We need our own AC servo motor with a holding brake, for the feed axes of the CNC mills we build. We fit about 10,000 a year, some on vertical axes that must not drop when the power goes. It has to run on our existing drive: 200 V three-phase, 18 A continuous, 80 A peak, with a separate 24 V supply for the brake. I want 22 N·m at stall, 64 N·m peak, 4 kW and 3000 rpm. With the power off it must hold 35 N·m.

The machine side is fixed. The flange is 174 mm square, with four 13.5 mm holes on a 200 mm circle and a 114.3 mm pilot. The shaft is plain, 35 mm in diameter, and stands out 79 mm. The belt or coupling can load it with 1960 N sideways at mid-length and 590 N along the axis. Behind the mounting face you have 350 mm, and the motor may leave the flange's square only on the side where the cables come in. Our fitters must get a normal socket on the M12 mounting bolts. Keep it under 40 kg, and make it possible to hoist it into the machine.

The control needs absolute position, about a million counts a turn, and it must still know its turns after six months switched off, on the cabinet's 6 V, 2.4 Ah battery. It's 40 °C in there with coolant flying about, so IP65. The shaft has to arrive clean and unmarked, because a scratched shaft means a returned motor. I'd like the factory cost near $450. How you make it and who supplies it are up to you.

# The design

**What the ratings ask**

The drive sets the electrical size: 22 N·m from 18 A means about 1.2 N·m/A. At 3000 rpm that constant gives a line voltage of 1.2 × 314 / √3 = 218 V, more than a 200 V drive has, so the drive must weaken the field near top speed. Whether yours can is still to be asked; fewer turns would cost stall torque.

The side load acts 62.5 mm in front of the front bearing's middle, with 232.5 mm between bearings. The front bearing therefore carries 1960 × 295 / 232.5 = 2490 N and the rear one 530 N.

**Torque from cheap magnets**

Neodymium would make a shorter motor, but 350 mm leaves room and $450 does not, so the magnets are ferrite. On the rotor's surface, ferrite gives the gap no more flux density than it has itself. Standing radially between the poles, two rows of faces feed each one: 2 × 26 × 129 = 6700 mm² into 5400 mm² of pole surface, or 1.24 times the flux. Surface magnets would need a stack 31 mm longer. That makes 348 mm and about 40 kg, which uses up both limits.

The rotor is 106 mm across with a 0.6 mm gap, and the stack is 130 mm long. Peak torque asks for a shear of 2 × 64 / (π × 0.106² × 0.13) = 28 kPa. With 72 turns a phase and an estimated 2.1 mWb a pole, the constant is 8.49 × 72 × 0.945 × 0.0021 = 1.2 N·m/A. Five 1 mm wires in hand carry 18 A at 4.6 A/mm².

Necks of 1.2 mm join the poles to the hub ring, thin enough to saturate and leak little. Eight stainless rivets clamp the pack between stainless end plates, which do not short the magnets. Of the pack, only these plates are tight on the shaft, by 0.07 mm. Stainless grows more than the shaft, so the brake hub's 0.05 mm would leave less grip here when hot.

**The stack is the housing**

A frame round the stator would take diameter from the iron inside a fixed 174 mm square. So the painted stack is the outside of the body, 173 mm square. Its corners are hollowed, which leaves 13.5 mm from each mounting bolt's axis to the body, enough for a normal 18 mm socket, about 25 mm across.

Four 10 mm bars are welded into the corners and tapped at both ends. M6 screws pull the front end and the rear bracket onto them. Peak torque puts 64 / 0.091 / 4 = 176 N across each screw, where about 9 kN of clamp at a friction of 0.1 carries 900 N.

Both laminations come off progressive dies: 5.2 million sheets a year pay for them. Brake housing, rear bracket and stator end plates are die-cast aluminium, for mass and for the cored ports and pockets. One end plate fits both ends, because it carries both patterns of bar holes.

**A front end that takes the load**

The flange is sand-cast iron. It grows like the bearing's steel, so the 80 mm seat keeps its fit when warm. The front bearing is a 6208, held by shoulders and circlips, and a picked shim takes up its end play. With a rating of about 29 kN it lasts (29 / 2.49)³ = 1580 million turns, or 8800 hours at full side load and full speed.

The shaft is C45, ground between centres. It is weakest at the 34.4 mm grinding relief under the seal: 1960 N × 45.5 mm / 4000 mm³ = 22 MPa.

The lip seal is 90 mm across, wider than the bearing, so the bearing goes in from outside after the brake is in place. The rear 6205 floats against a wave washer, in a steel sleeve that keeps its bore true inside the aluminium.

**Holding a vertical axis**

The brake could sit at the rear, but its torque would then pass through bracket and stator, and its dust would lie beside the encoder. In front it bolts to three ribs of the flange. The price is service: the front end must come off to reach it.

Six springs of 195 N press an armature on a lined disc. Two faces at a mean radius of 53.5 mm hold 2 × 0.35 × 1170 × 0.0535 = 44 N·m. Friction may fall to 0.28 before 35 N·m is lost. The disc floats on a splined hub. That hub is shrunk on the shaft. At the loosest fit, 20 MPa on 2200 mm² still holds 0.15 × 20 × 2200 × 0.025, or about 165 N·m.

To release, the coil must pull 1170 N across as much as 0.29 mm, which takes about 340 ampere-turns in the gaps. It has 700 turns and 20 Ω. Hot and at 21.6 V it still gives about 560, and the iron takes part of the rest. Spacers, armature and lining are all finished to thickness, because together they set the 0.25 mm gap. The lining is a phenolic compound pressed round a stamped core, so no glue line adds to that length.

**Knowing the angle**

A code disc fixed to the motor's shaft would follow every change of length between the front bearing and the rear. These reach about 1 mm either way with tolerances and heat, and the optical gap is only 0.5 mm. So the encoder has its own shaft and two small bearings, driven through a sliding cross coupling. The coupling's forked tongues are sprung in their slots and have no play.

The glass disc has 1024 periods, each divided by 1024, which makes 1,048,576 counts. With the drive off, the board sleeps and flashes its light 125 times a second. At an estimated 0.25 mA, 2.4 Ah lasts 9600 hours.

**Heat, leads and coolant**

The insulation is class F. Liners, wedges and separators are extruded polyetherimide channels, which hold their shape while wires are drawn in. They cost more than folded film, and film is the first saving to try. A thermistor on the rear end of the winding reports through the encoder.

Power, brake and encoder each have a receptacle on top, with crimp contacts and a service loop behind. O-rings close the body joints and gaskets the receptacles. All tie screws run outside the O-rings.

**Putting it together**

The stator is stacked, welded, wound and varnished, and then takes the rear bracket. The rotor pack is riveted first and shrunk on the shaft as one piece. The brake is built by itself and screwed to the flange. Both are lowered over the standing rotor, and the front bearing is pressed on by both rings, with shaft and flange each backed, so no force goes through the balls. This front end is guided into the stator between centres, against the magnets' pull. The encoder goes on last and comes off from the rear with the rotor left in place.

Two blind M8 threads, one on each side of the centre of mass, take eye bolts. A thin plastic sleeve covers the greased shaft in transit.

**Check against the brief**

- 22 N·m at stall on 18 A: missed when warm. Ferrite loses about 0.2 % per kelvin, so at 115 °C 18 A gives about 18 N·m, and 22 N·m needs about 22 A. I estimate the winding then at 120 to 145 °C; to be tested. More turns a coil and a longer stack must together raise the constant to 22 / (18 × 0.81) = 1.51 N·m/A cold. However that is split, it means about 274 V at 3000 rpm, or 387 V at the crest, and whether the existing drive bears that when it trips at speed has to be checked first; the split has to be worked out against field weakening, the winding's heat, the 350 mm and the 40 kg.
- 64 N·m peak: missed when warm. The drive's 80 A is the crest, or 57 A rms, which gives an estimated 66 N·m cold, but only about 54 N·m with the magnets at 115 °C; to be tested. The higher constant would lift this to 54 × 1.51 / 1.2 = 68 N·m, less what the iron loses by saturating, which has to be worked out first.
- 3000 rpm and 4 kW on 200 V: not shown. The current that weakens the field has to be worked out from the winding's inductance, with 4000 / 314 = 12.7 N·m inside 18 A, then tested.
- Holding 35 N·m: 44 N·m by calculation. Friction is to be tested, on every brake after running in. How far an axis sinks before the brake closes has to be worked out. The spline has about half a degree of play.
- Shaft loads: met. Even a notch factor of 4 makes the shaft's 22 MPa only 88, against about 250 in fatigue for C45; peak torque adds 8. The 590 N along the axis, 0.24 of the front bearing's 2490 N, hardly shortens its life.
- Flange, pilot, shaft and bolt access: met, drawn to your sizes, with 13.5 mm beside each bolt's axis for a socket of 12.5 mm radius.
- 350 mm behind the face: met, 317 mm with the 130 mm stack, which leaves 33 mm for a longer one. Only the cable side leaves the square.
- Under 40 kg: met as drawn, about 35 kg; the longer stack must add less than 5. Hoisting: met, two M8 threads, whose eye bolts are rated 140 kg straight and 70 kg sideways; the rear one lies 46 mm off the middle, so the motor hangs slightly rolled.
- A million counts: met by the disc's division; accuracy to be tested. Six months on battery: about 13 calculated for one motor, to be tested. Two at most can share the battery; how many do is to be asked.
- IP65, at 40 °C: to be tested.
- Shaft protected in transit: the sleeve covers 70 of its 79 mm and must be lengthened over the rest; to be tested in a packed drop.
- $450: not costed, which has to be done before release. Ferrite, the bare stack, stamping, die casting and the shared end plate serve it; the extruded slot channels work against it.

The model that follows still has six turns a coil and the 130 mm stack. It can't be released until both are settled, because the stall and peak torque hang on them.

design.py (build123d, millimetres) builds the pieces and their assembly, and ends with product, the parts list, where each made piece names the folder of its shop programs. Its other words: bodies: what moves as one, the first standing still; joins: how the copies of a body hold; joints: a tree, each at 0 in the pose drawn; after: joints that move first; loose: taken away before the rest moves; stops: copies that meet at the end of a range; springs: their two ends; cables: drawn only; order: each copy with the way it comes from, and how far; show: about six seconds of the product at work; stands: false if it is held, hung or bolted down; mounted: what a wall, door or bench holds; bends: pressed aside as the other moves; part_of: the larger machine; carries: the load of its use; yearly: how many are made in a year; spec: the ratings, loads, sizes and flows of such a product; drives: what moves each axis; tolerances: datums, sizes and fits that matter, by piece. Part 1 of 3:

FILE: design.py
"""AC servo motor with holding brake: 174 mm flange, 22 N m at stall, 3000 rpm, 8 poles, 36 slots.

Every piece has the shaft's axis as its z, pointing to the rear, and y up. Names that end in _Z are stations behind the mounting face.
"""
import functools
import math

from build123d import *


# Mounting face and shaft end
FLANGE, FLANGE_T, FLANGE_CORNER = 174, 12, 11
BOLT_CIRCLE, BOLT_HOLE, BOLT_SPOT_D, BOLT_SPOT = 200, 13.5, 25, 2  # for four M12 bolts
PILOT_D, PILOT_H = 114.3, 3  # 0 / -0.025, the standard pilot of a 174 mm servo flange
TIE_CIRCLE, TIE_ANGLE = 182, 61.5
TIE_HOLE, TIE_SINK_D, TIE_SINK = 6.6, 11, 7
SHAFT_D, SHAFT_OUT = 35, 79
END_THREAD, END_MOUTH = 6, 7.4  # a tapped centre hole with a 60 degree cone, after DIN 332 D
END_THREAD_L, END_RELIEF_D, END_RELIEF_L = 20, 6.2, 2.5  # the thread starts behind the cone
SEAL_D, SEAL_Z = 90, -1.5  # a servo motor's wide lip seal, which covers the bearing's way in
SEAL_W = 7  # its whole width is pressed into the flange
SLEEVE_L, SLEEVE_PAST, SLEEVE_T = 80, 10, 0.25  # a sheet wrapped nearly twice round the greased shaft
SLEEVE_MOUTH = dict(z=0, bore=37, gap=0.25, flap=8)  # its open end: bore of the first turn, room between the turns, and the free end that stands off at the top
SLEEVE_ROOT = dict(z=SLEEVE_L, bore=SHAFT_D - 0.2, gap=0.1, flap=11)  # here it is curled closer than the shaft, and clings to it
CURLS, CURL_ANGLE, CURL_R = 11, 60, 17.1  # the cone is curled in steps, with a slim tapered flat between them
AXIS_HEIGHT = FLANGE / 2

# Body: a square with cut corners, hollowed so that a key reaches the mounting bolts
BODY, BODY_DIAGONAL, HOLLOW_R, HOLLOW_AT, BODY_CORNER = 173, 192, 24, 110, 3  # outline of stack and castings
LOBE_WALL, LOBE_CORE_R = 2.5, 84  # cored pockets in the castings' corners
HOUSING_L, BRACKET_L, CAP_L = 84, 48, 30  # lengths
HOUSING_DRAFT, DRAFT, CORE_DRAFT, CAST_FILLET = 0.6, 1, 1.5, 0.8  # for the dies
DIE_STOCK = 0.5  # on the machined faces of die castings
DOWEL_D, DOWEL_L, DOWEL_SUNK, DOWEL_FIT, DOWEL_PLAY, DOWEL_AT = 3, 8, 4.5, 0.02, 0.2, (19, 83.4)  # clocks the brake housing
EYE_THREAD, EYE_THREAD_L, EYE_SEAT_D, EYE_CORE_D = 8, 13.5, 20, 6  # blind holes for two eye bolts DIN 580 M8, one on each side of the centre of mass
FRONT_EYE, REAR_EYE = dict(x=0, z=78, seat=100), dict(x=-46, z=254, seat=85.8)  # on a boss behind the brake's receptacle, and in a lobe of the rear bracket

# Sealed spigots, the same at all five joints
REGISTER_D, ENCODER_REGISTER_D = 163, 83  # bores
SPIGOT_L, SPIGOT_PLAY, CAP_PLAY, REGISTER_DEPTH = 7, 0.04, 0.55, 7.5  # the moulded cap needs more play
CORD, GLAND_W, GLAND_DEPTH = 2.5, 3.4, 2  # O-rings squeezed by a fifth, the cap's by a sixth
LEAD_IN, EDGE_BREAK = 0.5, 0.3

# Bearings: bore, outside, width
FRONT_BEARING, REAR_BEARING, ENCODER_BEARING = (40, 80, 18), (25, 52, 15), (8, 16, 5)  # 6208 (clearance C3, for its tight seat and the warm shaft), 6205, 688
FRONT_BEARING_Z, REAR_BEARING_Z = 14, 248  # the front one locates, the rear one floats
FRONT_LIP_D, REAR_LIP_D, ENCODER_LIP_D = 71, 42, 13.5  # shoulders of the outer rings
BORE_CLIP_D, BORE_CLIP_SLOT, BORE_CLIP_T = 83.5, 2.65, 2.5  # DIN 472, 80; 5.5 of land before its groove, where 5.3 is asked
SHAFT_CLIP_D, SHAFT_CLIP_SLOT, SHAFT_CLIP_T = 37.5, 1.85, 1.75  # DIN 471, 40; 5.7 of land, where 3.8 is asked
SHIM_ID, SHIM_T = 63, 0.5  # DIN 988, picked in steps of 0.05 so that the bore's circlip just goes in
SEAT_D, SEAT_FIT, SEAT_COLLAR_D, SEAT_COLLAR_T = 57, 0.09, 63, 1.5  # steel sleeve in which the rear bearing floats; still 0.04 tight at 110 C
GUARD_D, GUARD_T = 106, 0.8  # a disc under its collar keeps all leads off the rotor
WAVE_OD, WAVE_ID, WAVE_T, WAVE_FREE, WAVE_ROOM = 51.6, 43.5, 0.6, 3.9, 2.4  # squeezed by 1.5, give or take 1 for lengths and heat
WAVE_HIGH = WAVE_ROOM + 0.3  # drawn nearly as fitted
BEARING_FIT, SHRINK_FIT, FLOAT_FIT = 0.01, 0.05, 0.02

# Stator
SHEET_T, SHEETS = 0.5, 260  # the stack is gauged under the press, and sheets are added or left out until it is within 0.25 of its length
STACK_L = SHEET_T * SHEETS
ROTOR_D, AIR_GAP = 106, 0.6
SLOTS, TOOTH_W, SLOT_MOUTH, TOOTH_TIP, SLOT_END_R, SLOT_CORNER = 36, 4.2, 2.6, 1, 74, 1  # half-closed slots
SLOT_START_R = ROTOR_D / 2 + AIR_GAP + TOOTH_TIP
LINER_T, LINER_CUFF = 0.5, 2.5  # liner, wedge and separator are extruded channels of one wall; the wires fill 70 % of the room that they leave
LINER_PLAY = 0.04  # a side, so that the liner slides into the stack and the caps into the liner; the varnish fills it
LAP, CAP_CORNER, LAYER_R = 3.5, 0.75, 65.6  # wedge and separator are caps whose legs lap inside the liner
FINGER_L = 3  # the layer bands lap the separators' ends by a finger in each slot
PAPER_T = 0.25  # aramid paper between the layers and between the phases of the end turns
THERMISTOR_T = 3.6  # in its three sleeves
COIL_SPAN, COIL_STRAIGHT, COIL_SLANT, COIL_NOSE, LINKS_T = 4, 3, 11, 5, 4  # end turns
OVERHANG = COIL_STRAIGHT + COIL_SLANT + COIL_NOSE
BAR_D, BAR_OUT, BAR_THREAD_L, BAR_HOLE, WELD_SLIT = 10, 3.5, 14, 10.1, 4  # bars welded into the corners
END_PLATE_T, END_PLATE_BORE, END_PLATE_HOLE = 4, 153, 10.3  # plates that carry the spigots

# Spoke rotor: 1.2 N m/A, 22 N m at 18 A, 66 N m at the drive's 80 A peak; the drive weakens the field near 3000 rpm
POLES, CROWN_R, ROTOR_SEAT_D, ROTOR_RING_D, ROTOR_BORE = 8, 36, 42, 48, 42.15  # laminations
MAGNET_R, MAGNET_H, MAGNET_W, MAGNET_L, MAGNET_MOUTH, MAGNET_PLAY = 24.5, 26, 16, 64.5, 12, 0.2  # ferrite blocks
NECK_W, NECK_R = 1.2, 27  # the poles hang on the hub ring by necks so thin that little flux leaks through them
ROD_D, ROD_HOLE, ROD_CIRCLE, ROD_HEAD_D, ROD_HEAD_H = 6, 6.1, 84, 9, 2.5  # one rivet through each pole
ROTOR_PLATE_D, ROTOR_PLATE_T = 103, 5  # non-magnetic end plates
ROTOR_LAND, ROTOR_WAIST_D = 6, 41.95  # the shaft is tight only under these plates, so that the hot pack slides freely in between
ROTOR_FIT = 0.07  # tighter than the brake hub's, since the stainless plates grow more than the shaft when the motor is hot

# Brake: six springs of 195 N on two faces at 54 mm hold 44 N m at a friction of 0.35; the gap is 0.25 within 0.04, and across 0.29 the magnet pulls 1400 N, hot and at 21.6 V
BRAKE_Z, BRAKE_D, BRAKE_BORE, BRAKE_BODY_L = 35, 146, 68, 22  # magnet body
BRAKE_PILOT_D, BRAKE_PILOT_H = 76, 2.5  # its seat on the flange
BRAKE_CIRCLE, MOUNT_ANGLE, SPRING_ANGLE, SPACER_ANGLE, BRAKE_LEAD_ANGLE = 132, 15, 45, 75, 60  # its holes
GROOVE_ID, GROOVE_OD, GROOVE_DEPTH, BRAKE_LEAD_HOLE, BRAKE_LEAD_AT, BRAKE_BUSH_L = 86, 118, 17, 5.5, 9, 15  # the coil's room and the way of its leads
COIL_WASHER_OD, COIL_WASHER_ID, COIL_WASHER_T = GROOVE_OD - 0.4, GROOVE_ID + 0.4, 0.5  # insulates the coil from the groove's floor
SPRINGS, SPRING_D, SPRING_WIRE, SPRING_COILS, SPRING_FREE, POCKET_D, POCKET_DEPTH = 6, 10, 1.8, 6, 24.3, 10.5, 18
BRAKE_GAP, BRAKE_PLATE_T, BRAKE_PLATE_BORE, HEAD_NOTCH = 0.25, 5.7, 70, 13  # armature and fixed plate
CORE_T, LINING_T, LINING_OD, LINING_ID = 2, 2, 118, 96  # the lining is pressed round the core, then finished on both faces: no glue line lies in the gap
CORE_D, KEY_HOLES, KEY_HOLE_D, KEY_CIRCLE = 113, 12, 4, 102  # it keys into holes of the core
FRICTION_DISC_T = CORE_T + 2 * LINING_T
SPACER_D, SPACER_BORE, SPACER_PLAY = 10, 6.4, 0.3  # spacers set the gap and keep the armature from turning
SPACER_L = BRAKE_GAP + BRAKE_PLATE_T + FRICTION_DISC_T
MODULE, TEETH, BACKLASH, HUB_SEAT_D, HUB_L, HUB_LEAD = 2, 32, 0.1, 50, 16, 3.5  # splined hub; its teeth taper at the ends, and draw the disc to the middle
RIB_W, RIB_END_D, FLANGE_HUB_D, FLANGE_RING_ID, MOUNT_THREAD_L = 16, 148, 98, 149, 15  # the flange's back

# Rear bracket
LOBE_L, LOBE_ROOF, BELL_D, BACK_WALL, REAR_HUB_D, BOSS_D, BOSS_TOP = 30, 7, 169, 4.5, 65, 10, 35
EARTH_AT, BOSS_THREAD_L, CORED_LEAD = (-27, 60), 8.2, 1.3  # tapped bosses
SENSOR_WAY_ANGLE, BRACKET_WAY_R, BASE_WAY_R, SENSOR_TUBE_L, SENSOR_TUBE_T = 110, 37, 34, 9, 0.25  # the way of the thermistor's leads
PLUG_WAY_L, PLUG_WAY_W = 10, 5.8  # their plug passes the bracket and the encoder's base, so that either comes off with nothing unpinned

# Encoder
TONGUE_W, TONGUE_H, TONGUE_SLOT, TONGUE_L = 5, 5, 5.3, 18  # Oldham cross, and its slots in both shafts
PRONG_T, FORK_SLIT, FORK_ROOT, PAD_L, TONGUE_SQUEEZE = 1.5, 1.4, 3, 2, 0.08  # each of its eight prongs is sprung 0.02 to 0.06 by the slot: 0.2 N m or more without play, where 0.01 is needed
PAD_ALONG, PAD_ACROSS, PAD_STOCK = (TONGUE_L - PAD_L) / 2, (TONGUE_W + TONGUE_SQUEEZE) / 2, 0.15  # the pads are milled to size
COUPLING_GAP, ENCODER_HEAD_D, ENCODER_HEAD_L = 1.5, 19, 7  # between the shafts: 0.45 to 2.55 with all lengths at their limits and hot, so 2 of each tongue always bears
PRELOAD_GAP = 0.2  # between the encoder's bearings
BASE_W, BASE_D, BASE_T, BASE_RING_ID, BASE_BOSS_D, BASE_SEAT = 92, 118, 5, 75, 23, -2  # base
ENCODER_CIRCLE, ENCODER_ANGLE, CAP_CIRCLE, CAP_ANGLE = 106, 38, 102, 53  # its screws
DISC_D, DISC_BORE, DISC_T, TRACK_R, DISC_HUB_D, DISC_HUB_L, DISC_SEAT, INNER_SHOULDER_D = 39, 13, 1, 17.5, 20, 6, 1.8, 10.4  # code disc, 1024 periods
CENTRING, OPTICAL_GAP, SENSOR_H = 0.25, 0.5, 0.9  # room to centre disc and detector; from the tracks to the sensor's window, which blurs them by 0.04 of their 0.107 pitch
EMITTER_D, EMITTER_RIM_D, EMITTER_RIM_T, EMITTER_H = 4.7, 5.5, 0.5, 5.6  # TO-46 can with its lens
PRY_W, PRY_DEPTH, PRY_R, PRY_OFFSET = 8, 1.5, 42.5, 16  # notches in the base, to lever off the cap and the base itself
RING_ID, RING_WALL, RING_H, HOLDER_T, BOARD_CIRCLE, BOARD_ANGLE = 57, 2, 13, 3, 67, 30  # dust ring
BOARD_D, BOARD_FLAT, BOARD_T, DETECTOR_T, HOLDER_W = 75, 30.5, 1.6, 1, 19  # boards
DETECTOR_OUTLINE = [(-19.5, -12.5), (-19.5, -18.5), (-8.5, -26.5), (8.5, -26.5), (19.5, -18.5), (19.5, -12.5)]
DETECTOR_SCREWS = [(-15.5, -16), (15.5, -16)]
HEADER_PINS, HEADER_PITCH, HEADER_Y, EMITTER_PITCH, SOCKET_PITCH = 10, 1.27, -24.6, 2.54, 2  # pins through the boards
SIGNAL_AT, SIGNAL_PINS, THERMISTOR_AT, THERMISTOR_PINS = (0, 13), 5, (-14, 13), 2  # JST PH sockets
CAP_WALL, CAP_MOUTH, CAP_LUG_W, CAP_LUG_T = 2.5, 83.3, 9, 3.5  # red cap

# Receptacles: station, height of the seat, flange, its thickness, screw pitch, screw, barrel, its height, rear shell, its length
BRAKE_PORT = dict(z=40, seat=93, flange=25, t=2, pitch=19, screw=2.5, barrel=18, high=8, shell=14, deep=6)
POWER_PORT = dict(z=260, seat=87, flange=41.3, t=3, pitch=31.75, screw=3, barrel=34.9, high=18.5, shell=31.75, deep=9)  # MS3102, shell size 22; the barrel is its 1 3/8-18 UNEF thread
SIGNAL_PORT = dict(z=304.5, seat=48, flange=20, t=2, pitch=15, screw=2.2, barrel=14, high=11, shell=11, deep=6)
BRAKE_CONTACTS = [(0, -1.5), (0, 1.5)]
POWER_CONTACTS = [(-5, 5), (5, 5), (-5, -5), (5, -5)]  # U, V, W, earth
SIGNAL_CONTACTS = [(x, y) for y in (-1.5, 1.5) for x in (-3.4, -1.7, 0, 1.7, 3.4)]
BRAKE_PORT_BORE, BRAKE_PORT_DEPTH = 16, 15  # the cored hole is drilled clean for the leads
GASKET_FREE, GASKET_T = 0.8, 0.65  # gaskets, squeezed by a fifth
CUP_L, PORT_THREAD_L, POWER_THREAD_L, TAPPING_HOLE_L = 3, 6.3, 5.5, 6  # under the flanges

# Stations along the axis
SEAL_SEAT_Z = SEAL_Z + SEAL_W
BORE_CLIP_Z = FRONT_BEARING_Z - SHIM_T - BORE_CLIP_T
BRAKE_LEAD_Z = BRAKE_Z + BRAKE_LEAD_AT
MAGNET_FACE_Z = BRAKE_Z + BRAKE_BODY_L
ARMATURE_Z = MAGNET_FACE_Z + BRAKE_GAP
LINING_Z = ARMATURE_Z + BRAKE_PLATE_T
FIXED_PLATE_Z = MAGNET_FACE_Z + SPACER_L
HUB_Z = MAGNET_FACE_Z + 1
STACK_Z = FLANGE_T + HOUSING_L + END_PLATE_T
STACK_END_Z = STACK_Z + STACK_L
LINKS_Z = STACK_END_Z + OVERHANG
BRACKET_Z = STACK_END_Z + END_PLATE_T
GUARD_Z = REAR_BEARING_Z + 1 - GUARD_T
SHAFT_END_Z = REAR_BEARING_Z + REAR_BEARING[2] + 6.5
ENCODER_SHAFT_Z = SHAFT_END_Z + COUPLING_GAP
BASE_Z = BRACKET_Z + BRACKET_L
ENCODER_BEARING_Z = BASE_Z + BASE_SEAT
ENCODER_BEARINGS_L = 2 * ENCODER_BEARING[2] + PRELOAD_GAP
DISC_HUB_Z = ENCODER_BEARING_Z + ENCODER_BEARINGS_L
CAP_Z = BASE_Z + BASE_T
DETECTOR_Z = DISC_HUB_Z + DISC_SEAT - OPTICAL_GAP - SENSOR_H - DETECTOR_T
DETECTOR_PAD = DETECTOR_Z - CAP_Z
BOARD_Z = CAP_Z + RING_H
BOARD_TOP_Z = BOARD_Z + BOARD_T

# Shaft, from the tip
SHAFT_STEPS = [
    (SHAFT_D, SEAL_Z + SEAL_W + 0.5),
    (FRONT_BEARING[0] + BEARING_FIT, FRONT_BEARING_Z + FRONT_BEARING[2]),
    (47, HUB_Z - 1),
    (HUB_SEAT_D + SHRINK_FIT, HUB_Z + HUB_L),
    (54, STACK_Z - ROTOR_PLATE_T),
    (ROTOR_SEAT_D + ROTOR_FIT, STACK_END_Z + ROTOR_PLATE_T + 1),
    (32, REAR_BEARING_Z),
    (REAR_BEARING[0] + BEARING_FIT, SHAFT_END_Z - TONGUE_SLOT - 0.5),
    (20, SHAFT_END_Z),
]
GROUND_STEPS, COLLAR = (0, 1, 3, 5, 7), 4
RELIEF_W, RELIEF_DEPTH = 1.5, 0.3  # for the grinder
CENTRE_RECESS, CENTRE_HOLE, CENTRE_PILOT, CENTRE_L = 12, 5.3, 2.5, 5.5  # the tail's centre, DIN 332 A 2.5, lies whole below the coupling's slot

UP = (Align.CENTER, Align.CENTER, Align.MIN)
DOWN = (Align.CENTER, Align.CENTER, Align.MAX)
TAP_DRILL = {2: 1.6, 2.5: 2.05, 3: 2.5, 4: 3.3, 6: 5, 8: 6.8}


# ---------------------------------------------------------------- sketches and features that several pieces share
def tan(degrees):
    return math.tan(math.radians(degrees))


def polar(radius, degrees):
    return radius * math.cos(math.radians(degrees)), radius * math.sin(math.radians(degrees))


def ring_of(diameter, count, first):
    return [polar(diameter / 2, first + k * 360 / count) for k in range(count)]


def row_of(count, pitch, x=0, y=0):
    return [(x + (k - (count - 1) / 2) * pitch, y) for k in range(count)]


def square_of(pitch):
    return [(x * pitch / 2, y * pitch / 2) for x, y in ((-1, -1), (1, -1), (1, 1), (-1, 1))]


def section(corners, plane=Plane.XZ):
    """A half section through the axis, from (radius, z) or (radius, z, fillet)."""
    with BuildSketch() as half:
        Polygon(*[c[:2] for c in corners], align=None)
        for r, z, radius in (c for c in corners if len(c) > 2):
            fillet(half.vertices().sort_by_distance((r, z, 0))[0], radius)
    return plane * half.sketch


def spigot(bore, z, way=1, play=SPIGOT_PLAY):
    """Corners of a spigot with its O-ring groove, from the root at z to the tip."""
    r, floor, land = (bore - play) / 2, bore / 2 - GLAND_DEPTH, (SPIGOT_L - GLAND_W) / 2
    return [(x, z + way * h) for x, h in [(r, 0), (r, land), (floor, land), (floor, land + GLAND_W), (r, land + GLAND_W), (r, SPIGOT_L - LEAD_IN), (r - LEAD_IN, SPIGOT_L)]]


def register(bore, z, way=1, depth=REGISTER_DEPTH):
    """The half section of a turned bore with a 20 degree lead-in, from its mouth at z."""
    return section([(0, z), (bore / 2 + 0.4, z), (bore / 2, z + way * 1.1), (bore / 2, z + way * depth), (0, z + way * depth)])


def tapped(d, depth):
    """A blind tapped hole from z = 0 downward: the thread at its major diameter, then the drill's run-out and point."""
    core, drilled = TAP_DRILL[d] / 2, depth + 2 * (d - TAP_DRILL[d])
    with BuildPart() as hole:
        revolve(section([(0, 0), (d / 2, 0), (d / 2, -depth), (core, -depth), (core, -drilled), (0, -drilled - core * tan(20))]))
    return hole.part


def on_top(port, origin_z=0, lift=0):
    """The seat of a receptacle or an eye bolt, its z pointing up, for a piece whose origin is at the station origin_z."""
    return Plane((port.get("x", 0), port["seat"] + lift, port["z"] - origin_z), x_dir=(1, 0, 0), z_dir=(0, 1, 0))


def body_outline(inset=0, corner=BODY_CORNER):
    with BuildSketch() as outline:
        Rectangle(BODY - 2 * inset, BODY - 2 * inset)
        Rectangle(BODY_DIAGONAL - 2 * inset, BODY_DIAGONAL - 2 * inset, rotation=45, mode=Mode.INTERSECT)
        with PolarLocations(HOLLOW_AT, 4, 45):
            Circle(HOLLOW_R + inset, mode=Mode.SUBTRACT)
        if corner:
            fillet(outline.vertices(), corner)
    return outline.sketch


@functools.cache
def lobe_pockets():
    with BuildSketch() as pockets:
        add(body_outline(LOBE_WALL, corner=0))
        Circle(LOBE_CORE_R, mode=Mode.SUBTRACT)
        fillet(pockets.vertices(), 2.2)
    return pockets.sketch


def toothed(root, tip, thickness):
    """The involute outline of the brake's spline, 20 degrees, with that tooth thickness on the pitch circle."""
    pitch = MODULE * TEETH / 2
    base = pitch * math.cos(math.radians(20))
    involute = lambda r: math.tan(a := math.acos(min(base / r, 1))) - a
    half = lambda r: math.degrees(thickness / (2 * pitch) + involute(pitch) - involute(r))
    with BuildSketch() as wheel:
        with BuildLine():
            for middle in (k * 360 / TEETH for k in range(TEETH)):
                for side in (-1, 1):
                    ThreePointArc(*[polar(r, middle + side * half(r)) for r in (root, pitch, tip)])
                ThreePointArc(*[polar(tip, middle + side * half(tip)) for side in (-1, 0, 1)])
                ThreePointArc(polar(root, middle + half(root)), polar(root, middle + 180 / TEETH), polar(root, middle + 360 / TEETH - half(root)))
        make_face()
    return wheel.sketch


def tube(outside, inside, length):
    with BuildPart() as piece:
        Cylinder(outside / 2, length, align=UP)
        Cylinder(inside / 2, length, align=UP, mode=Mode.SUBTRACT)
    return piece.part


# ---------------------------------------------------------------- housings
def flange_outline(stock=0):
    with BuildSketch() as outline:
        Rectangle(FLANGE + 2 * stock, FLANGE + 2 * stock)
        chamfer(outline.vertices(), FLANGE_CORNER + 0.6 * stock)
    return outline.sketch


@functools.cache
def flange_hollows():
    """What is left open between the bearing hub, the spigot ring and the three ribs that carry the brake."""
    with BuildPart() as hollows:
        for inner, outer, floor, corner in ((FLANGE_HUB_D, FLANGE_RING_ID, FLANGE_T, 4), (FLANGE_HUB_D + 24, FLANGE + 8, FLANGE_T + SPIGOT_L + 2, 0)):
            with BuildSketch(Plane.XY.offset(floor)) as sectors:
                Circle(outer / 2)
                Circle(inner / 2, mode=Mode.SUBTRACT)
                with PolarLocations(outer / 2, 3, MOUNT_ANGLE):
                    Rectangle(outer, RIB_W, mode=Mode.SUBTRACT)
                if corner:
                    fillet(sectors.vertices(), corner)
            extrude(amount=BRAKE_Z + 6 - floor, taper=-2)
            if corner:
                fillet(hollows.edges().group_by(Axis.Z)[0], 3)
    return hollows.part


FLANGE_BORE = [  # from the pilot's face inward: seal seat, bearing seat, lip
    (SEAL_D / 2 + LEAD_IN, -PILOT_H), (SEAL_D / 2, SEAL_Z), (SEAL_D / 2, SEAL_SEAT_Z),
    (FRONT_BEARING[1] / 2 + LEAD_IN, SEAL_SEAT_Z), (FRONT_BEARING[1] / 2, SEAL_SEAT_Z + LEAD_IN),
    (FRONT_BEARING[1] / 2, FRONT_BEARING_Z + FRONT_BEARING[2]), (FRONT_LIP_D / 2, FRONT_BEARING_Z + FRONT_BEARING[2]), (FRONT_LIP_D / 2, BRAKE_Z + BRAKE_PILOT_H)]
FLANGE_BACK = [  # from the brake's pilot outward to the spigot's tip
    ((BRAKE_PILOT_D - SPIGOT_PLAY) / 2 - LEAD_IN, BRAKE_Z + BRAKE_PILOT_H), ((BRAKE_PILOT_D - SPIGOT_PLAY) / 2, BRAKE_Z + BRAKE_PILOT_H - LEAD_IN),
    ((BRAKE_PILOT_D - SPIGOT_PLAY) / 2, BRAKE_Z), (RIB_END_D / 2, BRAKE_Z), (RIB_END_D / 2, FLANGE_T + SPIGOT_L)]
FLANGE_PILOT = [(PILOT_D / 2, 0), (PILOT_D / 2, LEAD_IN - PILOT_H), (PILOT_D / 2 - LEAD_IN, -PILOT_H)]


def make_front_flange():
    with BuildPart() as flange:
        revolve(section([*FLANGE_BORE, *FLANGE_BACK, *spigot(REGISTER_D, FLANGE_T)[::-1], (FLANGE, FLANGE_T), (FLANGE, 0), *FLANGE_PILOT]))
        extrude(flange_outline(), amount=2 * BRAKE_Z, both=True, mode=Mode.INTERSECT)
        chamfer([e for z in (0, FLANGE_T) for e in flange.edges().filter_by(GeomType.LINE).filter_by_position(Axis.Z, z - 0.1, z + 0.1)], EDGE_BREAK)
        add(flange_hollows(), mode=Mode.SUBTRACT)
        with Locations((0, 0, BORE_CLIP_Z)):
            Cylinder(BORE_CLIP_D / 2, BORE_CLIP_SLOT, align=UP, mode=Mode.SUBTRACT)
        with PolarLocations(BOLT_CIRCLE / 2, 4, 45):
            Hole(BOLT_HOLE / 2)
            Cone(BOLT_HOLE / 2 + LEAD_IN, BOLT_HOLE / 2, LEAD_IN, align=UP, mode=Mode.SUBTRACT)
        with Locations((0, 0, FLANGE_T)), PolarLocations(BOLT_CIRCLE / 2, 4, 45):
            Hole(BOLT_SPOT_D / 2, BOLT_SPOT)
            Cone(BOLT_SPOT_D / 2, BOLT_SPOT_D / 2 + EDGE_BREAK, EDGE_BREAK, align=DOWN, mode=Mode.SUBTRACT)
            with Locations((0, 0, -BOLT_SPOT)):
                Cone(BOLT_HOLE / 2, BOLT_HOLE / 2 + EDGE_BREAK, EDGE_BREAK, align=DOWN, mode=Mode.SUBTRACT)
        with PolarLocations(TIE_CIRCLE / 2, 4, TIE_ANGLE):
            Hole(TIE_HOLE / 2)
            Cylinder(TIE_SINK_D / 2, TIE_SINK, align=UP, mode=Mode.SUBTRACT)
            Cone(TIE_SINK_D / 2 + EDGE_BREAK, TIE_SINK_D / 2, EDGE_BREAK, align=UP, mode=Mode.SUBTRACT)
        with Locations((0, 0, BRAKE_Z)), PolarLocations(BRAKE_CIRCLE / 2, 3, MOUNT_ANGLE):
            add(tapped(6, MOUNT_THREAD_L), mode=Mode.SUBTRACT)
        with Locations((*DOWEL_AT, FLANGE_T)):
            Hole((DOWEL_D - DOWEL_FIT) / 2, DOWEL_SUNK + 1)
    return flange.part


def port_hole(port, origin_z):
    """The cored way for a receptacle's rear shell and its leads."""
    with BuildPart() as hole:
        with BuildSketch(on_top(port, origin_z, lift=3)):
            Circle(port["shell"] / 2 + 0.9)
        extrude(amount=-20, taper=CORE_DRAFT)
    return hole.part


def eye_core(eye, origin_z):
    """The cored lead of an eye bolt's hole."""
    with BuildPart() as hole:
        with BuildSketch(on_top(eye, origin_z, lift=1)):
            Circle(EYE_CORE_D / 2)
        extrude(amount=-EYE_THREAD_L - 1, taper=3)
    return hole.part


@functools.cache
def brake_housing_casting():
    half, mouth = HOUSING_L / 2 + DIE_STOCK, REGISTER_D / 2 - DIE_STOCK
    with BuildPart() as casting:
        with BuildSketch(Plane.XY.offset(-DIE_STOCK)):
            add(body_outline((BODY - FLANGE) / 2))
        extrude(amount=2 * half, taper=HOUSING_DRAFT)
        with BuildSketch(on_top(BRAKE_PORT, FLANGE_T, lift=DIE_STOCK)):
            RectangleRounded(BRAKE_PORT["flange"] + 0.5, BRAKE_PORT["flange"] + 0.5, 2)
        extrude(amount=-10, taper=-2)
        fillet(casting.edges(Select.NEW), CAST_FILLET)
        with BuildSketch(on_top(FRONT_EYE, FLANGE_T, lift=DIE_STOCK)):
            Circle(EYE_SEAT_D / 2 - 1)
        extrude(amount=-17, taper=-2)
        fillet(casting.edges(Select.NEW), CAST_FILLET)
        add(eye_core(FRONT_EYE, FLANGE_T), mode=Mode.SUBTRACT)
        revolve(section([(0, -DIE_STOCK), (mouth, -DIE_STOCK), (mouth - half * tan(CORE_DRAFT), HOUSING_L / 2), (mouth, HOUSING_L + DIE_STOCK), (0, HOUSING_L + DIE_STOCK)]), mode=Mode.SUBTRACT)
        pockets = extrude(Pos(0, 0, -DIE_STOCK) * lobe_pockets(), amount=half, taper=DRAFT, mode=Mode.SUBTRACT)
        mirror(pockets, Plane.XY.offset(HOUSING_L / 2), mode=Mode.SUBTRACT)
        add(port_hole(BRAKE_PORT, FLANGE_T), mode=Mode.SUBTRACT)
        with Locations(on_top(BRAKE_PORT, FLANGE_T, lift=DIE_STOCK)):
            Cone(BRAKE_PORT_BORE / 2 - 0.8, BRAKE_PORT_BORE / 2 + 0.2, 1, align=DOWN, mode=Mode.SUBTRACT)
    return casting.part


def make_brake_housing():
    with BuildPart() as housing:
        add(brake_housing_casting())
        Box(2 * FLANGE, 2 * FRONT_EYE["seat"], HOUSING_L, align=UP, mode=Mode.INTERSECT)
        revolve(register(REGISTER_D, 0), mode=Mode.SUBTRACT)
        revolve(register(REGISTER_D, HOUSING_L, -1), mode=Mode.SUBTRACT)
        with Locations(DOWEL_AT):
            Hole((DOWEL_D + DOWEL_PLAY) / 2, DOWEL_SUNK)
        with Locations(on_top(FRONT_EYE, FLANGE_T)):
            add(tapped(EYE_THREAD, EYE_THREAD_L), mode=Mode.SUBTRACT)
        with Locations(on_top(BRAKE_PORT, FLANGE_T)):
            Cylinder(BRAKE_PORT["flange"] - 5, 2 * DIE_STOCK, align=UP, mode=Mode.SUBTRACT)
            Hole(BRAKE_PORT_BORE / 2, BRAKE_PORT_DEPTH)
            with Locations(*square_of(BRAKE_PORT["pitch"])):
                add(tapped(BRAKE_PORT["screw"], PORT_THREAD_L), mode=Mode.SUBTRACT)
    return housing.part


REAR_HUB_TIP = GUARD_Z + GUARD_T - BRACKET_Z
REAR_SEAT_END = REAR_BEARING_Z + REAR_BEARING[2] + WAVE_ROOM - BRACKET_Z
RECESS_FLOOR = BRACKET_L - REGISTER_DEPTH
LIP_BACK = REAR_SEAT_END + BACK_WALL


def plug_way(radius, inset=0):
    with BuildSketch() as way:
        with PolarLocations(radius, 1, SENSOR_WAY_ANGLE):
            SlotOverall(PLUG_WAY_L - 2 * inset, PLUG_WAY_W - 2 * inset, rotation=90)
    return way.sketch


@functools.cache
def bracket_room():
    """The inside of the rear bracket, round its bearing hub, ribs and bosses."""
    mouth, back, dish, hub, seat = REGISTER_D / 2 - DIE_STOCK, BRACKET_L - BACK_WALL, RECESS_FLOOR - BACK_WALL, REAR_HUB_D / 2, SEAT_D / 2 - 0.4
    with BuildPart() as room:
        revolve(section([(0, -DIE_STOCK), (mouth, -DIE_STOCK), (mouth - 1.2, back, 2), (ENCODER_REGISTER_D / 2 + 4.6, back, 1.5), (ENCODER_REGISTER_D / 2 + 4, dish, 2),
                         (hub + 0.8, dish, 1.5), (hub, REAR_HUB_TIP - DIE_STOCK), (seat, REAR_HUB_TIP - DIE_STOCK), (seat - 0.7, REAR_SEAT_END - DIE_STOCK),
                         (REAR_LIP_D / 2, REAR_SEAT_END - DIE_STOCK), (REAR_LIP_D / 2 - 0.4, LIP_BACK), (0, LIP_BACK)]))
        with BuildSketch(Plane.XY.offset(BOSS_TOP - 7)):
            with PolarLocations((hub + mouth) / 2, 4, ENCODER_ANGLE):
                Rectangle(mouth - hub + 4, 3)
        extrude(amount=back, taper=-2.5, mode=Mode.SUBTRACT)
        fillet(room.edges(Select.NEW), CAST_FILLET)
        with BuildSketch(Plane.XY.offset(BOSS_TOP)):
            with Locations(*ring_of(ENCODER_CIRCLE, 4, ENCODER_ANGLE), EARTH_AT):
                Circle(BOSS_D / 2)
        extrude(amount=back - BOSS_TOP, taper=-3.5, mode=Mode.SUBTRACT)
        fillet(room.edges(Select.NEW), CAST_FILLET)
        with Locations((*EARTH_AT, BOSS_TOP)):
            Cone(CORED_LEAD + 0.3, CORED_LEAD, BOSS_THREAD_L, align=UP)
        extrude(Pos(0, 0, dish - 2) * plug_way(BRACKET_WAY_R, -0.25), amount=BACK_WALL + 2 + DIE_STOCK, taper=2)
    return room.part


@functools.cache
def bracket_pockets():
    with BuildPart() as pockets:
        extrude(Pos(0, 0, -DIE_STOCK) * lobe_pockets(), amount=LOBE_L - LOBE_ROOF + DIE_STOCK, taper=DRAFT)
        fillet(pockets.edges().group_by(Axis.Z)[-1], CAST_FILLET)
        with BuildSketch(Plane.XY.offset(REAR_EYE["z"] - BRACKET_Z - EYE_THREAD)):  # one pocket stops short of the eye bolt's hole
            with Locations((REAR_EYE["x"] - 4, REAR_EYE["seat"] - 10)):
                Rectangle(2 * EYE_THREAD + 6, 30)
        extrude(amount=LOBE_L, taper=-3, mode=Mode.SUBTRACT)
    return pockets.part


@functools.cache
def rear_bracket_casting():
    end, recess = BRACKET_L + DIE_STOCK, ENCODER_REGISTER_D / 2 - DIE_STOCK
    with BuildPart() as casting:
        with BuildSketch(Plane.XY.offset(-DIE_STOCK)):
            add(body_outline())
        extrude(amount=LOBE_L + DIE_STOCK, taper=DRAFT)
        revolve(section([(0, LOBE_L), (BELL_D / 2, LOBE_L), (BELL_D / 2 - 0.4, end, 4), (0, end)]))
        with BuildSketch(Plane.XY.offset(-DIE_STOCK)):
            with Locations((0, POWER_PORT["seat"] - 8.8)):
                RectangleRounded(POWER_PORT["flange"] + 3, 20, 2)
        extrude(amount=end + DIE_STOCK, taper=DRAFT)
        add(bracket_room(), mode=Mode.SUBTRACT)
        revolve(section([(0, LIP_BACK), (SEAT_D / 2 - 3, LIP_BACK, 1.5), (SEAT_D / 2 - 2, RECESS_FLOOR + DIE_STOCK), (recess - 0.4, RECESS_FLOOR + DIE_STOCK), (recess, end), (0, end)]), mode=Mode.SUBTRACT)
        add(bracket_pockets(), mode=Mode.SUBTRACT)
        add([port_hole(POWER_PORT, BRACKET_Z), eye_core(REAR_EYE, BRACKET_Z)], mode=Mode.SUBTRACT)
        with Locations((0, 0, end)), PolarLocations(ENCODER_CIRCLE / 2, 4, ENCODER_ANGLE):
            Cone(CORED_LEAD, CORED_LEAD + 0.3, BOSS_THREAD_L, align=DOWN, mode=Mode.SUBTRACT)
    return casting.part


def make_rear_bracket():
    with BuildPart() as bracket:
        add(rear_bracket_casting())
        Box(2 * FLANGE, 2 * POWER_PORT["seat"], BRACKET_L, align=UP, mode=Mode.INTERSECT)
        revolve(register(REGISTER_D, 0), mode=Mode.SUBTRACT)
        revolve(register(ENCODER_REGISTER_D, BRACKET_L, -1), mode=Mode.SUBTRACT)
        Cylinder(REAR_HUB_D / 2 + 1, REAR_HUB_TIP, align=UP, mode=Mode.SUBTRACT)
        revolve(register(SEAT_D, REAR_HUB_TIP, depth=REAR_SEAT_END - REAR_HUB_TIP), mode=Mode.SUBTRACT)
        with Locations((0, 0, LOBE_L)), PolarLocations(TIE_CIRCLE / 2, 4, TIE_ANGLE):
            Cylinder(TIE_HOLE / 2, LOBE_ROOF + 1, align=DOWN, mode=Mode.SUBTRACT)
        with Locations(on_top(REAR_EYE, BRACKET_Z)):
            Cylinder(EYE_SEAT_D / 2 + 0.5, 1, align=UP, mode=Mode.SUBTRACT)
            add(tapped(EYE_THREAD, EYE_THREAD_L), mode=Mode.SUBTRACT)
        with Locations((0, 0, BRACKET_L)), PolarLocations(ENCODER_CIRCLE / 2, 4, ENCODER_ANGLE):
            add(tapped(4, BOSS_THREAD_L), mode=Mode.SUBTRACT)
        with Locations(Location((*EARTH_AT, BOSS_TOP), (180, 0, 0))):
            add(tapped(4, BOSS_THREAD_L), mode=Mode.SUBTRACT)
        with Locations(on_top(POWER_PORT, BRACKET_Z)), Locations(*square_of(POWER_PORT["pitch"])):
            add(tapped(POWER_PORT["screw"], POWER_THREAD_L), mode=Mode.SUBTRACT)
    return bracket.part


SEAT_BORE, SEAT_L = REAR_BEARING[1] + FLOAT_FIT, BRACKET_Z + REAR_SEAT_END - GUARD_Z - 0.3
SEAT_OUTSIDE = [((SEAT_D + SEAT_FIT) / 2 - LEAD_IN, SEAT_L), ((SEAT_D + SEAT_FIT) / 2, SEAT_L - 1.5), ((SEAT_D + SEAT_FIT) / 2, 0), (SEAT_COLLAR_D / 2, 0), (SEAT_COLLAR_D / 2, -SEAT_COLLAR_T)]


def make_bearing_sleeve():
    with BuildPart() as sleeve:
        revolve(section([(0, SEAT_L), *SEAT_OUTSIDE, (0, -SEAT_COLLAR_T)]))
        revolve(register(SEAT_BORE, -SEAT_COLLAR_T, depth=SEAT_COLLAR_T + SEAT_L), mode=Mode.SUBTRACT)
    return sleeve.part


GUARD_BORE = SEAT_D + 0.5


def make_lead_guard():
    return tube(GUARD_D, GUARD_BORE, GUARD_T)


# ---------------------------------------------------------------- stator
def slot_half(r, inset=0):
    """Half the width of a slot between parallel teeth, r from the axis."""
    return r * tan(180 / SLOTS) - (TOOTH_W / 2 + inset) / math.cos(math.pi / SLOTS)


def slot_body(start, end, inset=0, corner=0, first_corner=0):
    half = [(r, slot_half(r, inset), *([radius] if radius else [])) for r, radius in ((start, first_corner), (end, corner))]
    return section([(c[0], -c[1], *c[2:]) for c in half] + half[::-1], Plane.XY)


@functools.cache
def stator_slot():
    with BuildSketch() as slot:
        add(slot_body(SLOT_START_R, SLOT_END_R, corner=SLOT_CORNER))
        with Locations((SLOT_START_R - 1, 0)):
            Rectangle(3, SLOT_MOUTH)
    return slot.sketch


@functools.cache
def bar_seat():
    """A hole for a bar, with the slit through which it is welded."""
    with BuildSketch() as seat:
        with Locations(polar(TIE_CIRCLE / 2, TIE_ANGLE)):
            Circle(BAR_HOLE / 2)
            Rectangle(WELD_SLIT, 7.5, align=(Align.CENTER, Align.MIN))
    return seat.sketch


def make_stator_lamination():
    with BuildPart() as sheet:
        with BuildSketch():
            add(body_outline())
            Circle(ROTOR_D / 2 + AIR_GAP, mode=Mode.SUBTRACT)
            with PolarLocations(0, SLOTS):
                add(stator_slot(), mode=Mode.SUBTRACT)
            with PolarLocations(0, 4):
                add(bar_seat(), mode=Mode.SUBTRACT)
        extrude(amount=SHEET_T)
    return sheet.part


BAR_L = STACK_L + 2 * BAR_OUT


def make_stator_bar():
    with BuildPart() as bar:
        Cylinder(BAR_D / 2, BAR_L, align=UP)
        chamfer(bar.edges().filter_by(GeomType.CIRCLE), 0.3)
        with Locations((0, 0, BAR_L), Rot(180, 0, 0)):
            add(tapped(6, BAR_THREAD_L), mode=Mode.SUBTRACT)
    return bar.part


@functools.cache
def stator_end_plate_casting():
    tip = END_PLATE_T + SPIGOT_L + DIE_STOCK
    with BuildPart() as casting:
        with BuildSketch(Plane.XY.offset(-DIE_STOCK)):
            add(body_outline())
        extrude(amount=END_PLATE_T + 2 * DIE_STOCK, taper=2)
        with Locations((0, 0, END_PLATE_T)):
            Cone(REGISTER_D / 2 + 0.7, REGISTER_D / 2 + 0.4, tip - END_PLATE_T, align=UP)
        with Locations((0, 0, -DIE_STOCK)):
            Cone(END_PLATE_BORE / 2, END_PLATE_BORE / 2 + 0.6, tip + DIE_STOCK, align=UP, mode=Mode.SUBTRACT)
            with Locations(*ring_of(TIE_CIRCLE, 4, TIE_ANGLE), *ring_of(TIE_CIRCLE, 4, -TIE_ANGLE)):  # two patterns: the same plate fits both ends
                Cone(END_PLATE_HOLE / 2 - 0.1, END_PLATE_HOLE / 2 + 0.2, END_PLATE_T + 2 * DIE_STOCK, align=UP, mode=Mode.SUBTRACT)
    return casting.part


def make_stator_end_plate():
    with BuildPart() as plate:
        add(stator_end_plate_casting())
        revolve(section([(0, 0), (BODY, 0), (BODY, END_PLATE_T), *spigot(REGISTER_D, END_PLATE_T), (0, END_PLATE_T + SPIGOT_L)]), mode=Mode.INTERSECT)
    return plate.part


LINER_L = STACK_L + 2 * LINER_CUFF
LINER_START_R, LINER_END_R, CAP_INSET = SLOT_START_R + LINER_PLAY, SLOT_END_R - LINER_PLAY, LINER_T + 2 * LINER_PLAY


def liner_section():
    with BuildSketch() as channel:
        add(slot_body(LINER_START_R, LINER_END_R, LINER_PLAY, SLOT_CORNER))
        add(slot_body(LINER_START_R - 1, LINER_END_R - LINER_T, LINER_PLAY + LINER_T, SLOT_CORNER - LINER_T), mode=Mode.SUBTRACT)
    return channel.sketch


def make_slot_liner():
    with BuildPart() as liner:
        extrude(liner_section(), amount=LINER_L, dir=(0, 0, 1))
    return liner.part


def slot_cap(back):
    """The section of a channel that closes the liner at that radius, its legs toward the slot's floor."""
    with BuildSketch() as cap:
        add(slot_body(back, back + LAP, CAP_INSET, first_corner=CAP_CORNER))
        add(slot_body(back + LINER_T, back + LAP + 1, CAP_INSET + LINER_T, first_corner=CAP_CORNER - LINER_T), mode=Mode.SUBTRACT)
    return cap.sketch


def make_slot_wedge():
    with BuildPart() as wedge:
        extrude(slot_cap(LINER_START_R), amount=LINER_L, dir=(0, 0, 1))
    return wedge.part


def make_slot_separator():
    with BuildPart() as separator:
        extrude(slot_cap(LAYER_R), amount=LINER_L, dir=(0, 0, 1))
    return separator.part


BAND_L, BAND_GAP, FINGER_W = COIL_STRAIGHT + COIL_SLANT - LINER_CUFF - 0.2, 0.1, 2 * slot_half(LAYER_R, CAP_INSET)


def make_layer_band():
    """A strip of paper all round, between the two layers where their end turns cross."""
    outer = LAYER_R - 0.02
    with BuildPart() as band:
        Cylinder(outer, BAND_L, align=UP)
        with BuildSketch():
            with PolarLocations(LAYER_R, SLOTS):
                Rectangle(2, FINGER_W)
            Circle(outer, mode=Mode.INTERSECT)
        extrude(amount=-BAND_GAP - FINGER_L)
        Hole(outer - PAPER_T)
    return band.part


COIL_INSET, COIL_ARC = CAP_INSET + LINER_T + 0.02, COIL_SPAN * 360 / SLOTS
MOUTH_LAYER, FLOOR_LAYER = (LINER_START_R + LINER_T + 0.02, LAYER_R - PAPER_T - 0.15), (LAYER_R + LINER_T + 0.02, LINER_END_R - LINER_T - 0.02)


def end_turn(mouth_side, floor_side, nose):
    """From z = 0, both sections slant toward each other round the axis, and meet in the nose."""
    with BuildPart() as turn:
        for side, start in ((mouth_side, 0), (floor_side, COIL_ARC)):
            loft([Location((0, 0, COIL_SLANT * k / 3), start + (COIL_ARC / 2 - start) * k / 3) * side for k in range(4)])
        extrude(Location((0, 0, COIL_SLANT), COIL_ARC / 2) * nose, amount=COIL_NOSE, dir=(0, 0, 1))
    return turn.part


def make_stator_coil():
    """Six turns of a two-layer lap winding: one side at the mouth of a slot, the other on the floor four slots on. Drawn as a bundle"""
    straight, edge = STACK_L / 2 + COIL_STRAIGHT, CAP_CORNER - LINER_T
    sides = slot_body(*MOUTH_LAYER, COIL_INSET, first_corner=edge), slot_body(*FLOOR_LAYER, COIL_INSET, SLOT_CORNER, edge)
    with BuildPart() as coil:
        for side, turn in zip(sides, (0, COIL_ARC)):
            extrude(Rot(0, 0, turn) * side, amount=straight, dir=(0, 0, 1))
        with Locations((0, 0, straight)):
            add(end_turn(*sides, slot_body(MOUTH_LAYER[0], FLOOR_LAYER[1], COIL_INSET, SLOT_CORNER, edge)))
        mirror(about=Plane.XY)
    return coil.part


def make_rear_phase_paper():
    """Lies on the flank of an end turn whose neighbour belongs to another phase."""
    def flank(inner, outer):
        return section([(r, slot_half(r, COIL_INSET - 0.02 - off)) for r, off in ((inner, 0), (outer, 0), (outer, PAPER_T), (inner, PAPER_T))], Plane.XY)
    return end_turn(flank(*MOUTH_LAYER), flank(*FLOOR_LAYER), flank(MOUTH_LAYER[0], FLOOR_LAYER[1]))


def make_front_phase_paper():
    return mirror(make_rear_phase_paper(), Plane.XY)


PHASE_ENDS = [k for k in range(SLOTS) if k % 3]  # the coils lie in groups of two and one: after these the phase changes


def make_coil_links():
    """The sleeved wires that join the coils of each phase and the star point, laced into one ring."""
    with BuildPart() as links:
        revolve(section([(SLOT_START_R + 2, 0, 1.5), (SLOT_END_R - 2, 0, 1.5), (SLOT_END_R - 2, LINKS_T, 1.5), (SLOT_START_R + 2, LINKS_T, 1.5)]))
    return links.part


def make_thermistor():
    with BuildPart() as bead:
        Box(5, 18, THERMISTOR_T, align=UP)
        fillet(bead.edges().filter_by(Axis.Y), 1.2)
    return bead.part

# ---------------------------------------------------------------- rotor
def shaft_contour(stock=0):
    """Corners of the shaft from tip to tail, each step with its lead-in; stock is left on the ground seats."""
    corners, start = [], -SHAFT_OUT
    for k, (d, end) in enumerate(SHAFT_STEPS):
        left = stock * (k in GROUND_STEPS)
        r, lead = d / 2 + left, (1 if k == 0 else 0.4) + left
        corners += [(r - lead, start), (r, start + lead)] if k <= COLLAR else [(r, start)]
        corners += [(r, end - lead), (r - lead, end)] if k >= COLLAR else [(r, end)]
        start = end
    return corners


SHAFT_GROOVES = [  # floor diameter, station, width: the circlip's groove, and a relief at each ground shoulder
    (SHAFT_CLIP_D, FRONT_BEARING_Z - SHAFT_CLIP_SLOT, SHAFT_CLIP_SLOT),
    *[(round(SHAFT_STEPS[k][0]) - 2 * RELIEF_DEPTH, SHAFT_STEPS[k][1] - RELIEF_W if k < COLLAR else SHAFT_STEPS[k - 1][1], RELIEF_W) for k in GROUND_STEPS]]


WAIST = STACK_Z - ROTOR_PLATE_T + ROTOR_LAND, STACK_END_Z + ROTOR_PLATE_T - ROTOR_LAND


def make_shaft():
    floor = SHAFT_END_Z - TONGUE_SLOT
    tip = [(0, END_RELIEF_L - SHAFT_OUT), (END_RELIEF_D / 2, END_RELIEF_L - SHAFT_OUT), (END_RELIEF_D / 2, (END_MOUTH - END_RELIEF_D) / 2 * tan(60) - SHAFT_OUT), (END_MOUTH / 2, -SHAFT_OUT)]
    tail = [(CENTRE_RECESS / 2, SHAFT_END_Z), (CENTRE_RECESS / 2, floor), (CENTRE_HOLE / 2, floor), (CENTRE_PILOT / 2, floor - (CENTRE_HOLE - CENTRE_PILOT) / 2 * tan(60)),
            (CENTRE_PILOT / 2, floor - CENTRE_L), (0, floor - CENTRE_L - CENTRE_PILOT / 2 * tan(20))]
    with BuildPart() as shaft:
        revolve(section([*tip, *shaft_contour(), *tail]))
        revolve(section([(ROTOR_WAIST_D / 2, WAIST[0]), (ROTOR_SEAT_D, WAIST[0]), (ROTOR_SEAT_D, WAIST[1]), (ROTOR_WAIST_D / 2, WAIST[1])]), mode=Mode.SUBTRACT)
        for d, z, width in SHAFT_GROOVES:
            revolve(section([(d / 2, z), (d, z), (d, z + width), (d / 2, z + width)]), mode=Mode.SUBTRACT)
        with Locations(Location((0, 0, -SHAFT_OUT), (180, 0, 0))):
            add(tapped(END_THREAD, END_THREAD_L), mode=Mode.SUBTRACT)
        with Locations((0, 0, SHAFT_END_Z)):
            Box(SHAFT_D, TONGUE_W, TONGUE_SLOT, align=DOWN, mode=Mode.SUBTRACT)
    return shaft.part


@functools.cache
def rotor_outline():
    """Eight crowned poles: the gap widens toward their edges, which smooths the torque."""
    with BuildSketch() as outline:
        with PolarLocations(ROTOR_D / 2 - CROWN_R, POLES, 180 / POLES):
            Circle(CROWN_R)
    return outline.sketch


@functools.cache
def magnet_pocket():
    """A magnet's room: at its foot it widens to the necks, at its head it opens between the poles' lips."""
    half = 180 / POLES
    x, y = polar(NECK_R, half - math.degrees(NECK_W / 2 / NECK_R))
    with BuildSketch() as pocket:
        Polygon((x - y / tan(half), 0), (x, -y), (x + y * tan(half), 0), (x, y), align=None)
        with Locations((MAGNET_R + MAGNET_H, 0)):
            Rectangle(MAGNET_H, MAGNET_W + MAGNET_PLAY, align=(Align.MAX, Align.CENTER))
            Rectangle(7.5, MAGNET_MOUTH)
        Circle(ROTOR_RING_D / 2, mode=Mode.SUBTRACT)
    return pocket.sketch


def make_rotor_lamination():
    with BuildPart() as sheet:
        with BuildSketch():
            add(rotor_outline())
            Circle(ROTOR_BORE / 2, mode=Mode.SUBTRACT)
            with PolarLocations(0, POLES):
                add(magnet_pocket(), mode=Mode.SUBTRACT)
            with PolarLocations(ROD_CIRCLE / 2, POLES, 180 / POLES):
                Circle(ROD_HOLE / 2, mode=Mode.SUBTRACT)
        extrude(amount=SHEET_T)
    return sheet.part


def make_rotor_magnet():
    with BuildPart() as magnet:
        Box(MAGNET_H, MAGNET_W, MAGNET_L, align=(Align.MIN, Align.CENTER, Align.CENTER))
        chamfer(magnet.edges().filter_by(Axis.Z), 0.4)
    return magnet.part


def make_rotor_end_plate():
    with BuildPart() as plate:
        add(tube(ROTOR_PLATE_D, ROTOR_SEAT_D, ROTOR_PLATE_T))
        chamfer(plate.edges().filter_by(GeomType.CIRCLE).group_by(SortBy.RADIUS)[0], 0.4)
        with PolarLocations(ROD_CIRCLE / 2, POLES, 180 / POLES):
            Hole(ROD_HOLE / 2)
    return plate.part


ROD_GRIP = STACK_L + 2 * ROTOR_PLATE_T


def make_rotor_rod():
    with BuildPart() as rod:
        Cylinder(ROD_D / 2, ROD_GRIP, align=UP)
        with Locations((0, 0, -ROD_HEAD_H), (0, 0, ROD_GRIP)):  # the first head is cold formed, the second is riveted in place
            Cylinder(ROD_HEAD_D / 2, ROD_HEAD_H, align=UP)
    return rod.part


# ---------------------------------------------------------------- brake
def make_brake_magnet_body():
    with BuildPart() as body:
        add(tube(BRAKE_D, BRAKE_BORE, BRAKE_BODY_L))
        chamfer(body.edges().filter_by(GeomType.CIRCLE).group_by(SortBy.RADIUS)[-1], LEAD_IN)
        revolve(register(BRAKE_PILOT_D, 0, depth=BRAKE_PILOT_H + 0.5), mode=Mode.SUBTRACT)
        with BuildSketch(Plane.XY.offset(BRAKE_BODY_L)):
            Circle(GROOVE_OD / 2)
            Circle(GROOVE_ID / 2, mode=Mode.SUBTRACT)
        extrude(amount=-GROOVE_DEPTH, mode=Mode.SUBTRACT)
        with Locations((0, 0, BRAKE_BODY_L)):
            with PolarLocations(BRAKE_CIRCLE / 2, SPRINGS, SPRING_ANGLE):
                Hole(POCKET_D / 2, POCKET_DEPTH)
            with PolarLocations(BRAKE_CIRCLE / 2, 3, MOUNT_ANGLE):
                Hole(TIE_HOLE / 2)
            with PolarLocations(BRAKE_CIRCLE / 2, 3, SPACER_ANGLE):
                Hole(6 / 2)  # M6, through
        add(brake_lead_way(BRAKE_Z), mode=Mode.SUBTRACT)
    return body.part


def brake_lead_way(origin_z):
    with BuildPart() as way:
        with Locations(Plane((*polar(GROOVE_OD / 2 - 3, BRAKE_LEAD_ANGLE), BRAKE_LEAD_Z - origin_z), z_dir=(*polar(1, BRAKE_LEAD_ANGLE), 0))):
            Cylinder(BRAKE_LEAD_HOLE / 2, 20, align=UP)
    return way.part


def make_brake_coil_washer():
    return tube(COIL_WASHER_OD, COIL_WASHER_ID, COIL_WASHER_T)


def make_brake_coil():
    return tube(GROOVE_OD - 1.6, GROOVE_ID + 1.6, GROOVE_DEPTH - 2)


def make_brake_potting():
    with BuildPart() as potting:
        add(tube(GROOVE_OD, GROOVE_ID, GROOVE_DEPTH - 0.5))
        add(make_brake_coil_washer(), mode=Mode.SUBTRACT)
        with Locations((0, 0, COIL_WASHER_T)):
            add(make_brake_coil(), mode=Mode.SUBTRACT)
        add(brake_lead_way(MAGNET_FACE_Z - GROOVE_DEPTH), mode=Mode.SUBTRACT)
    return potting.part


SPRING_L = POCKET_DEPTH + BRAKE_GAP


def make_brake_spring():
    return tube(SPRING_D, SPRING_D - 2 * SPRING_WIRE, SPRING_L)


def brake_plate_outline(*notches):
    """A ring with three notches of each (width, first angle), open to the rim."""
    with BuildSketch() as outline:
        Circle(BRAKE_D / 2)
        for width, angle in notches:
            with PolarLocations(BRAKE_CIRCLE / 2 + 10, 3, angle):
                SlotCenterToCenter(20, width, mode=Mode.SUBTRACT)
        fillet([v for v in outline.vertices() if math.hypot(v.X, v.Y) > BRAKE_D / 2 - 0.1 and abs(v.Y) > 0.1], 3)
        Circle(BRAKE_PLATE_BORE / 2, mode=Mode.SUBTRACT)
    return outline.sketch


ARMATURE_NOTCHES = [(HEAD_NOTCH, MOUNT_ANGLE), (SPACER_D + SPACER_PLAY, SPACER_ANGLE)]


def make_brake_armature():
    with BuildPart() as armature:
        extrude(brake_plate_outline(*ARMATURE_NOTCHES), amount=BRAKE_PLATE_T)
    return armature.part


def make_brake_fixed_plate():
    with BuildPart() as plate:
        extrude(brake_plate_outline(ARMATURE_NOTCHES[0]), amount=BRAKE_PLATE_T)
        with PolarLocations(BRAKE_CIRCLE / 2, 3, SPACER_ANGLE):
            Hole(TIE_HOLE / 2)
    return plate.part


def make_brake_spacer():
    return tube(SPACER_D, SPACER_BORE, SPACER_L)


def make_brake_disc():
    with BuildPart() as disc:
        with BuildSketch():
            Circle(CORE_D / 2)
            with PolarLocations(KEY_CIRCLE / 2, KEY_HOLES):
                Circle(KEY_HOLE_D / 2, mode=Mode.SUBTRACT)
            add(toothed(MODULE * (TEETH / 2 - 0.85), MODULE * (TEETH / 2 + 1.15), MODULE * math.pi / 2 + 2 * BACKLASH), mode=Mode.SUBTRACT)
        extrude(amount=CORE_T)
    return disc.part


def make_brake_lining(stock=0):
    """One ring round the rim of the core; stock is left on both faces."""
    half, inner, outer = FRICTION_DISC_T / 2 + stock, LINING_ID / 2, LINING_OD / 2
    with BuildPart() as lining:
        revolve(section([(r, FRICTION_DISC_T / 2 + z) for r, z in ((inner, -half), (outer - half * tan(DRAFT), -half), (outer, 0), (outer - half * tan(DRAFT), half), (inner, half))]))
        with Locations((0, 0, LINING_T)):
            add(make_brake_disc(), mode=Mode.SUBTRACT)
    return lining.part


HUB_OD = MODULE * (TEETH + 2)


def make_brake_hub():
    seat, tip = HUB_SEAT_D / 2, HUB_OD / 2
    with BuildPart() as hub:
        extrude(toothed(MODULE * (TEETH / 2 - 1.25), tip, MODULE * math.pi / 2 - BACKLASH), amount=HUB_L)
        for z, way in ((0, 1), (HUB_L, -1)):  # lead-ins for the disc and for the shaft
            revolve(section([(tip - HUB_LEAD, z), (tip + 1, z), (tip + 1, z + (HUB_LEAD + 1) * way)]), mode=Mode.SUBTRACT)
            revolve(section([(0, z), (seat + LEAD_IN, z), (seat, z + way * LEAD_IN), (seat, HUB_L / 2), (0, HUB_L / 2)]), mode=Mode.SUBTRACT)
    return hub.part


# ---------------------------------------------------------------- encoder
def make_encoder_coupling(stock=0):
    """The middle piece of an Oldham coupling: two tongues across each other, forked at both ends. Only the pads on the prongs touch the slots; stock is left on them."""
    pad, end = PAD_ACROSS, TONGUE_L / 2
    with BuildPart() as coupling:
        for turn, way in ((0, -1), (90, 1)):
            with BuildSketch() as fork:
                Rectangle(TONGUE_L, FORK_SLIT + 2 * PRONG_T, rotation=turn)
                with PolarLocations(PAD_ALONG, 2, turn):
                    Rectangle(PAD_L, 2 * (pad + PAD_STOCK))
                with PolarLocations(end, 2, turn):
                    SlotOverall(2 * (end - FORK_ROOT), FORK_SLIT, mode=Mode.SUBTRACT)
            extrude(amount=way * TONGUE_H, taper=0.5)
            for side in (-1, 1):  # the pads' faces, each with a lead-in
                flank = [(pad + stock, 0), (pad + 1, 0), (pad + 1, TONGUE_H), (pad - 0.25, TONGUE_H), (pad + stock, TONGUE_H - 2 * (0.25 + stock))]
                extrude(Rot(0, 0, turn) * section([(side * y, way * z) for y, z in flank], Plane.YZ), amount=TONGUE_L, both=True, mode=Mode.SUBTRACT)
    return coupling.part
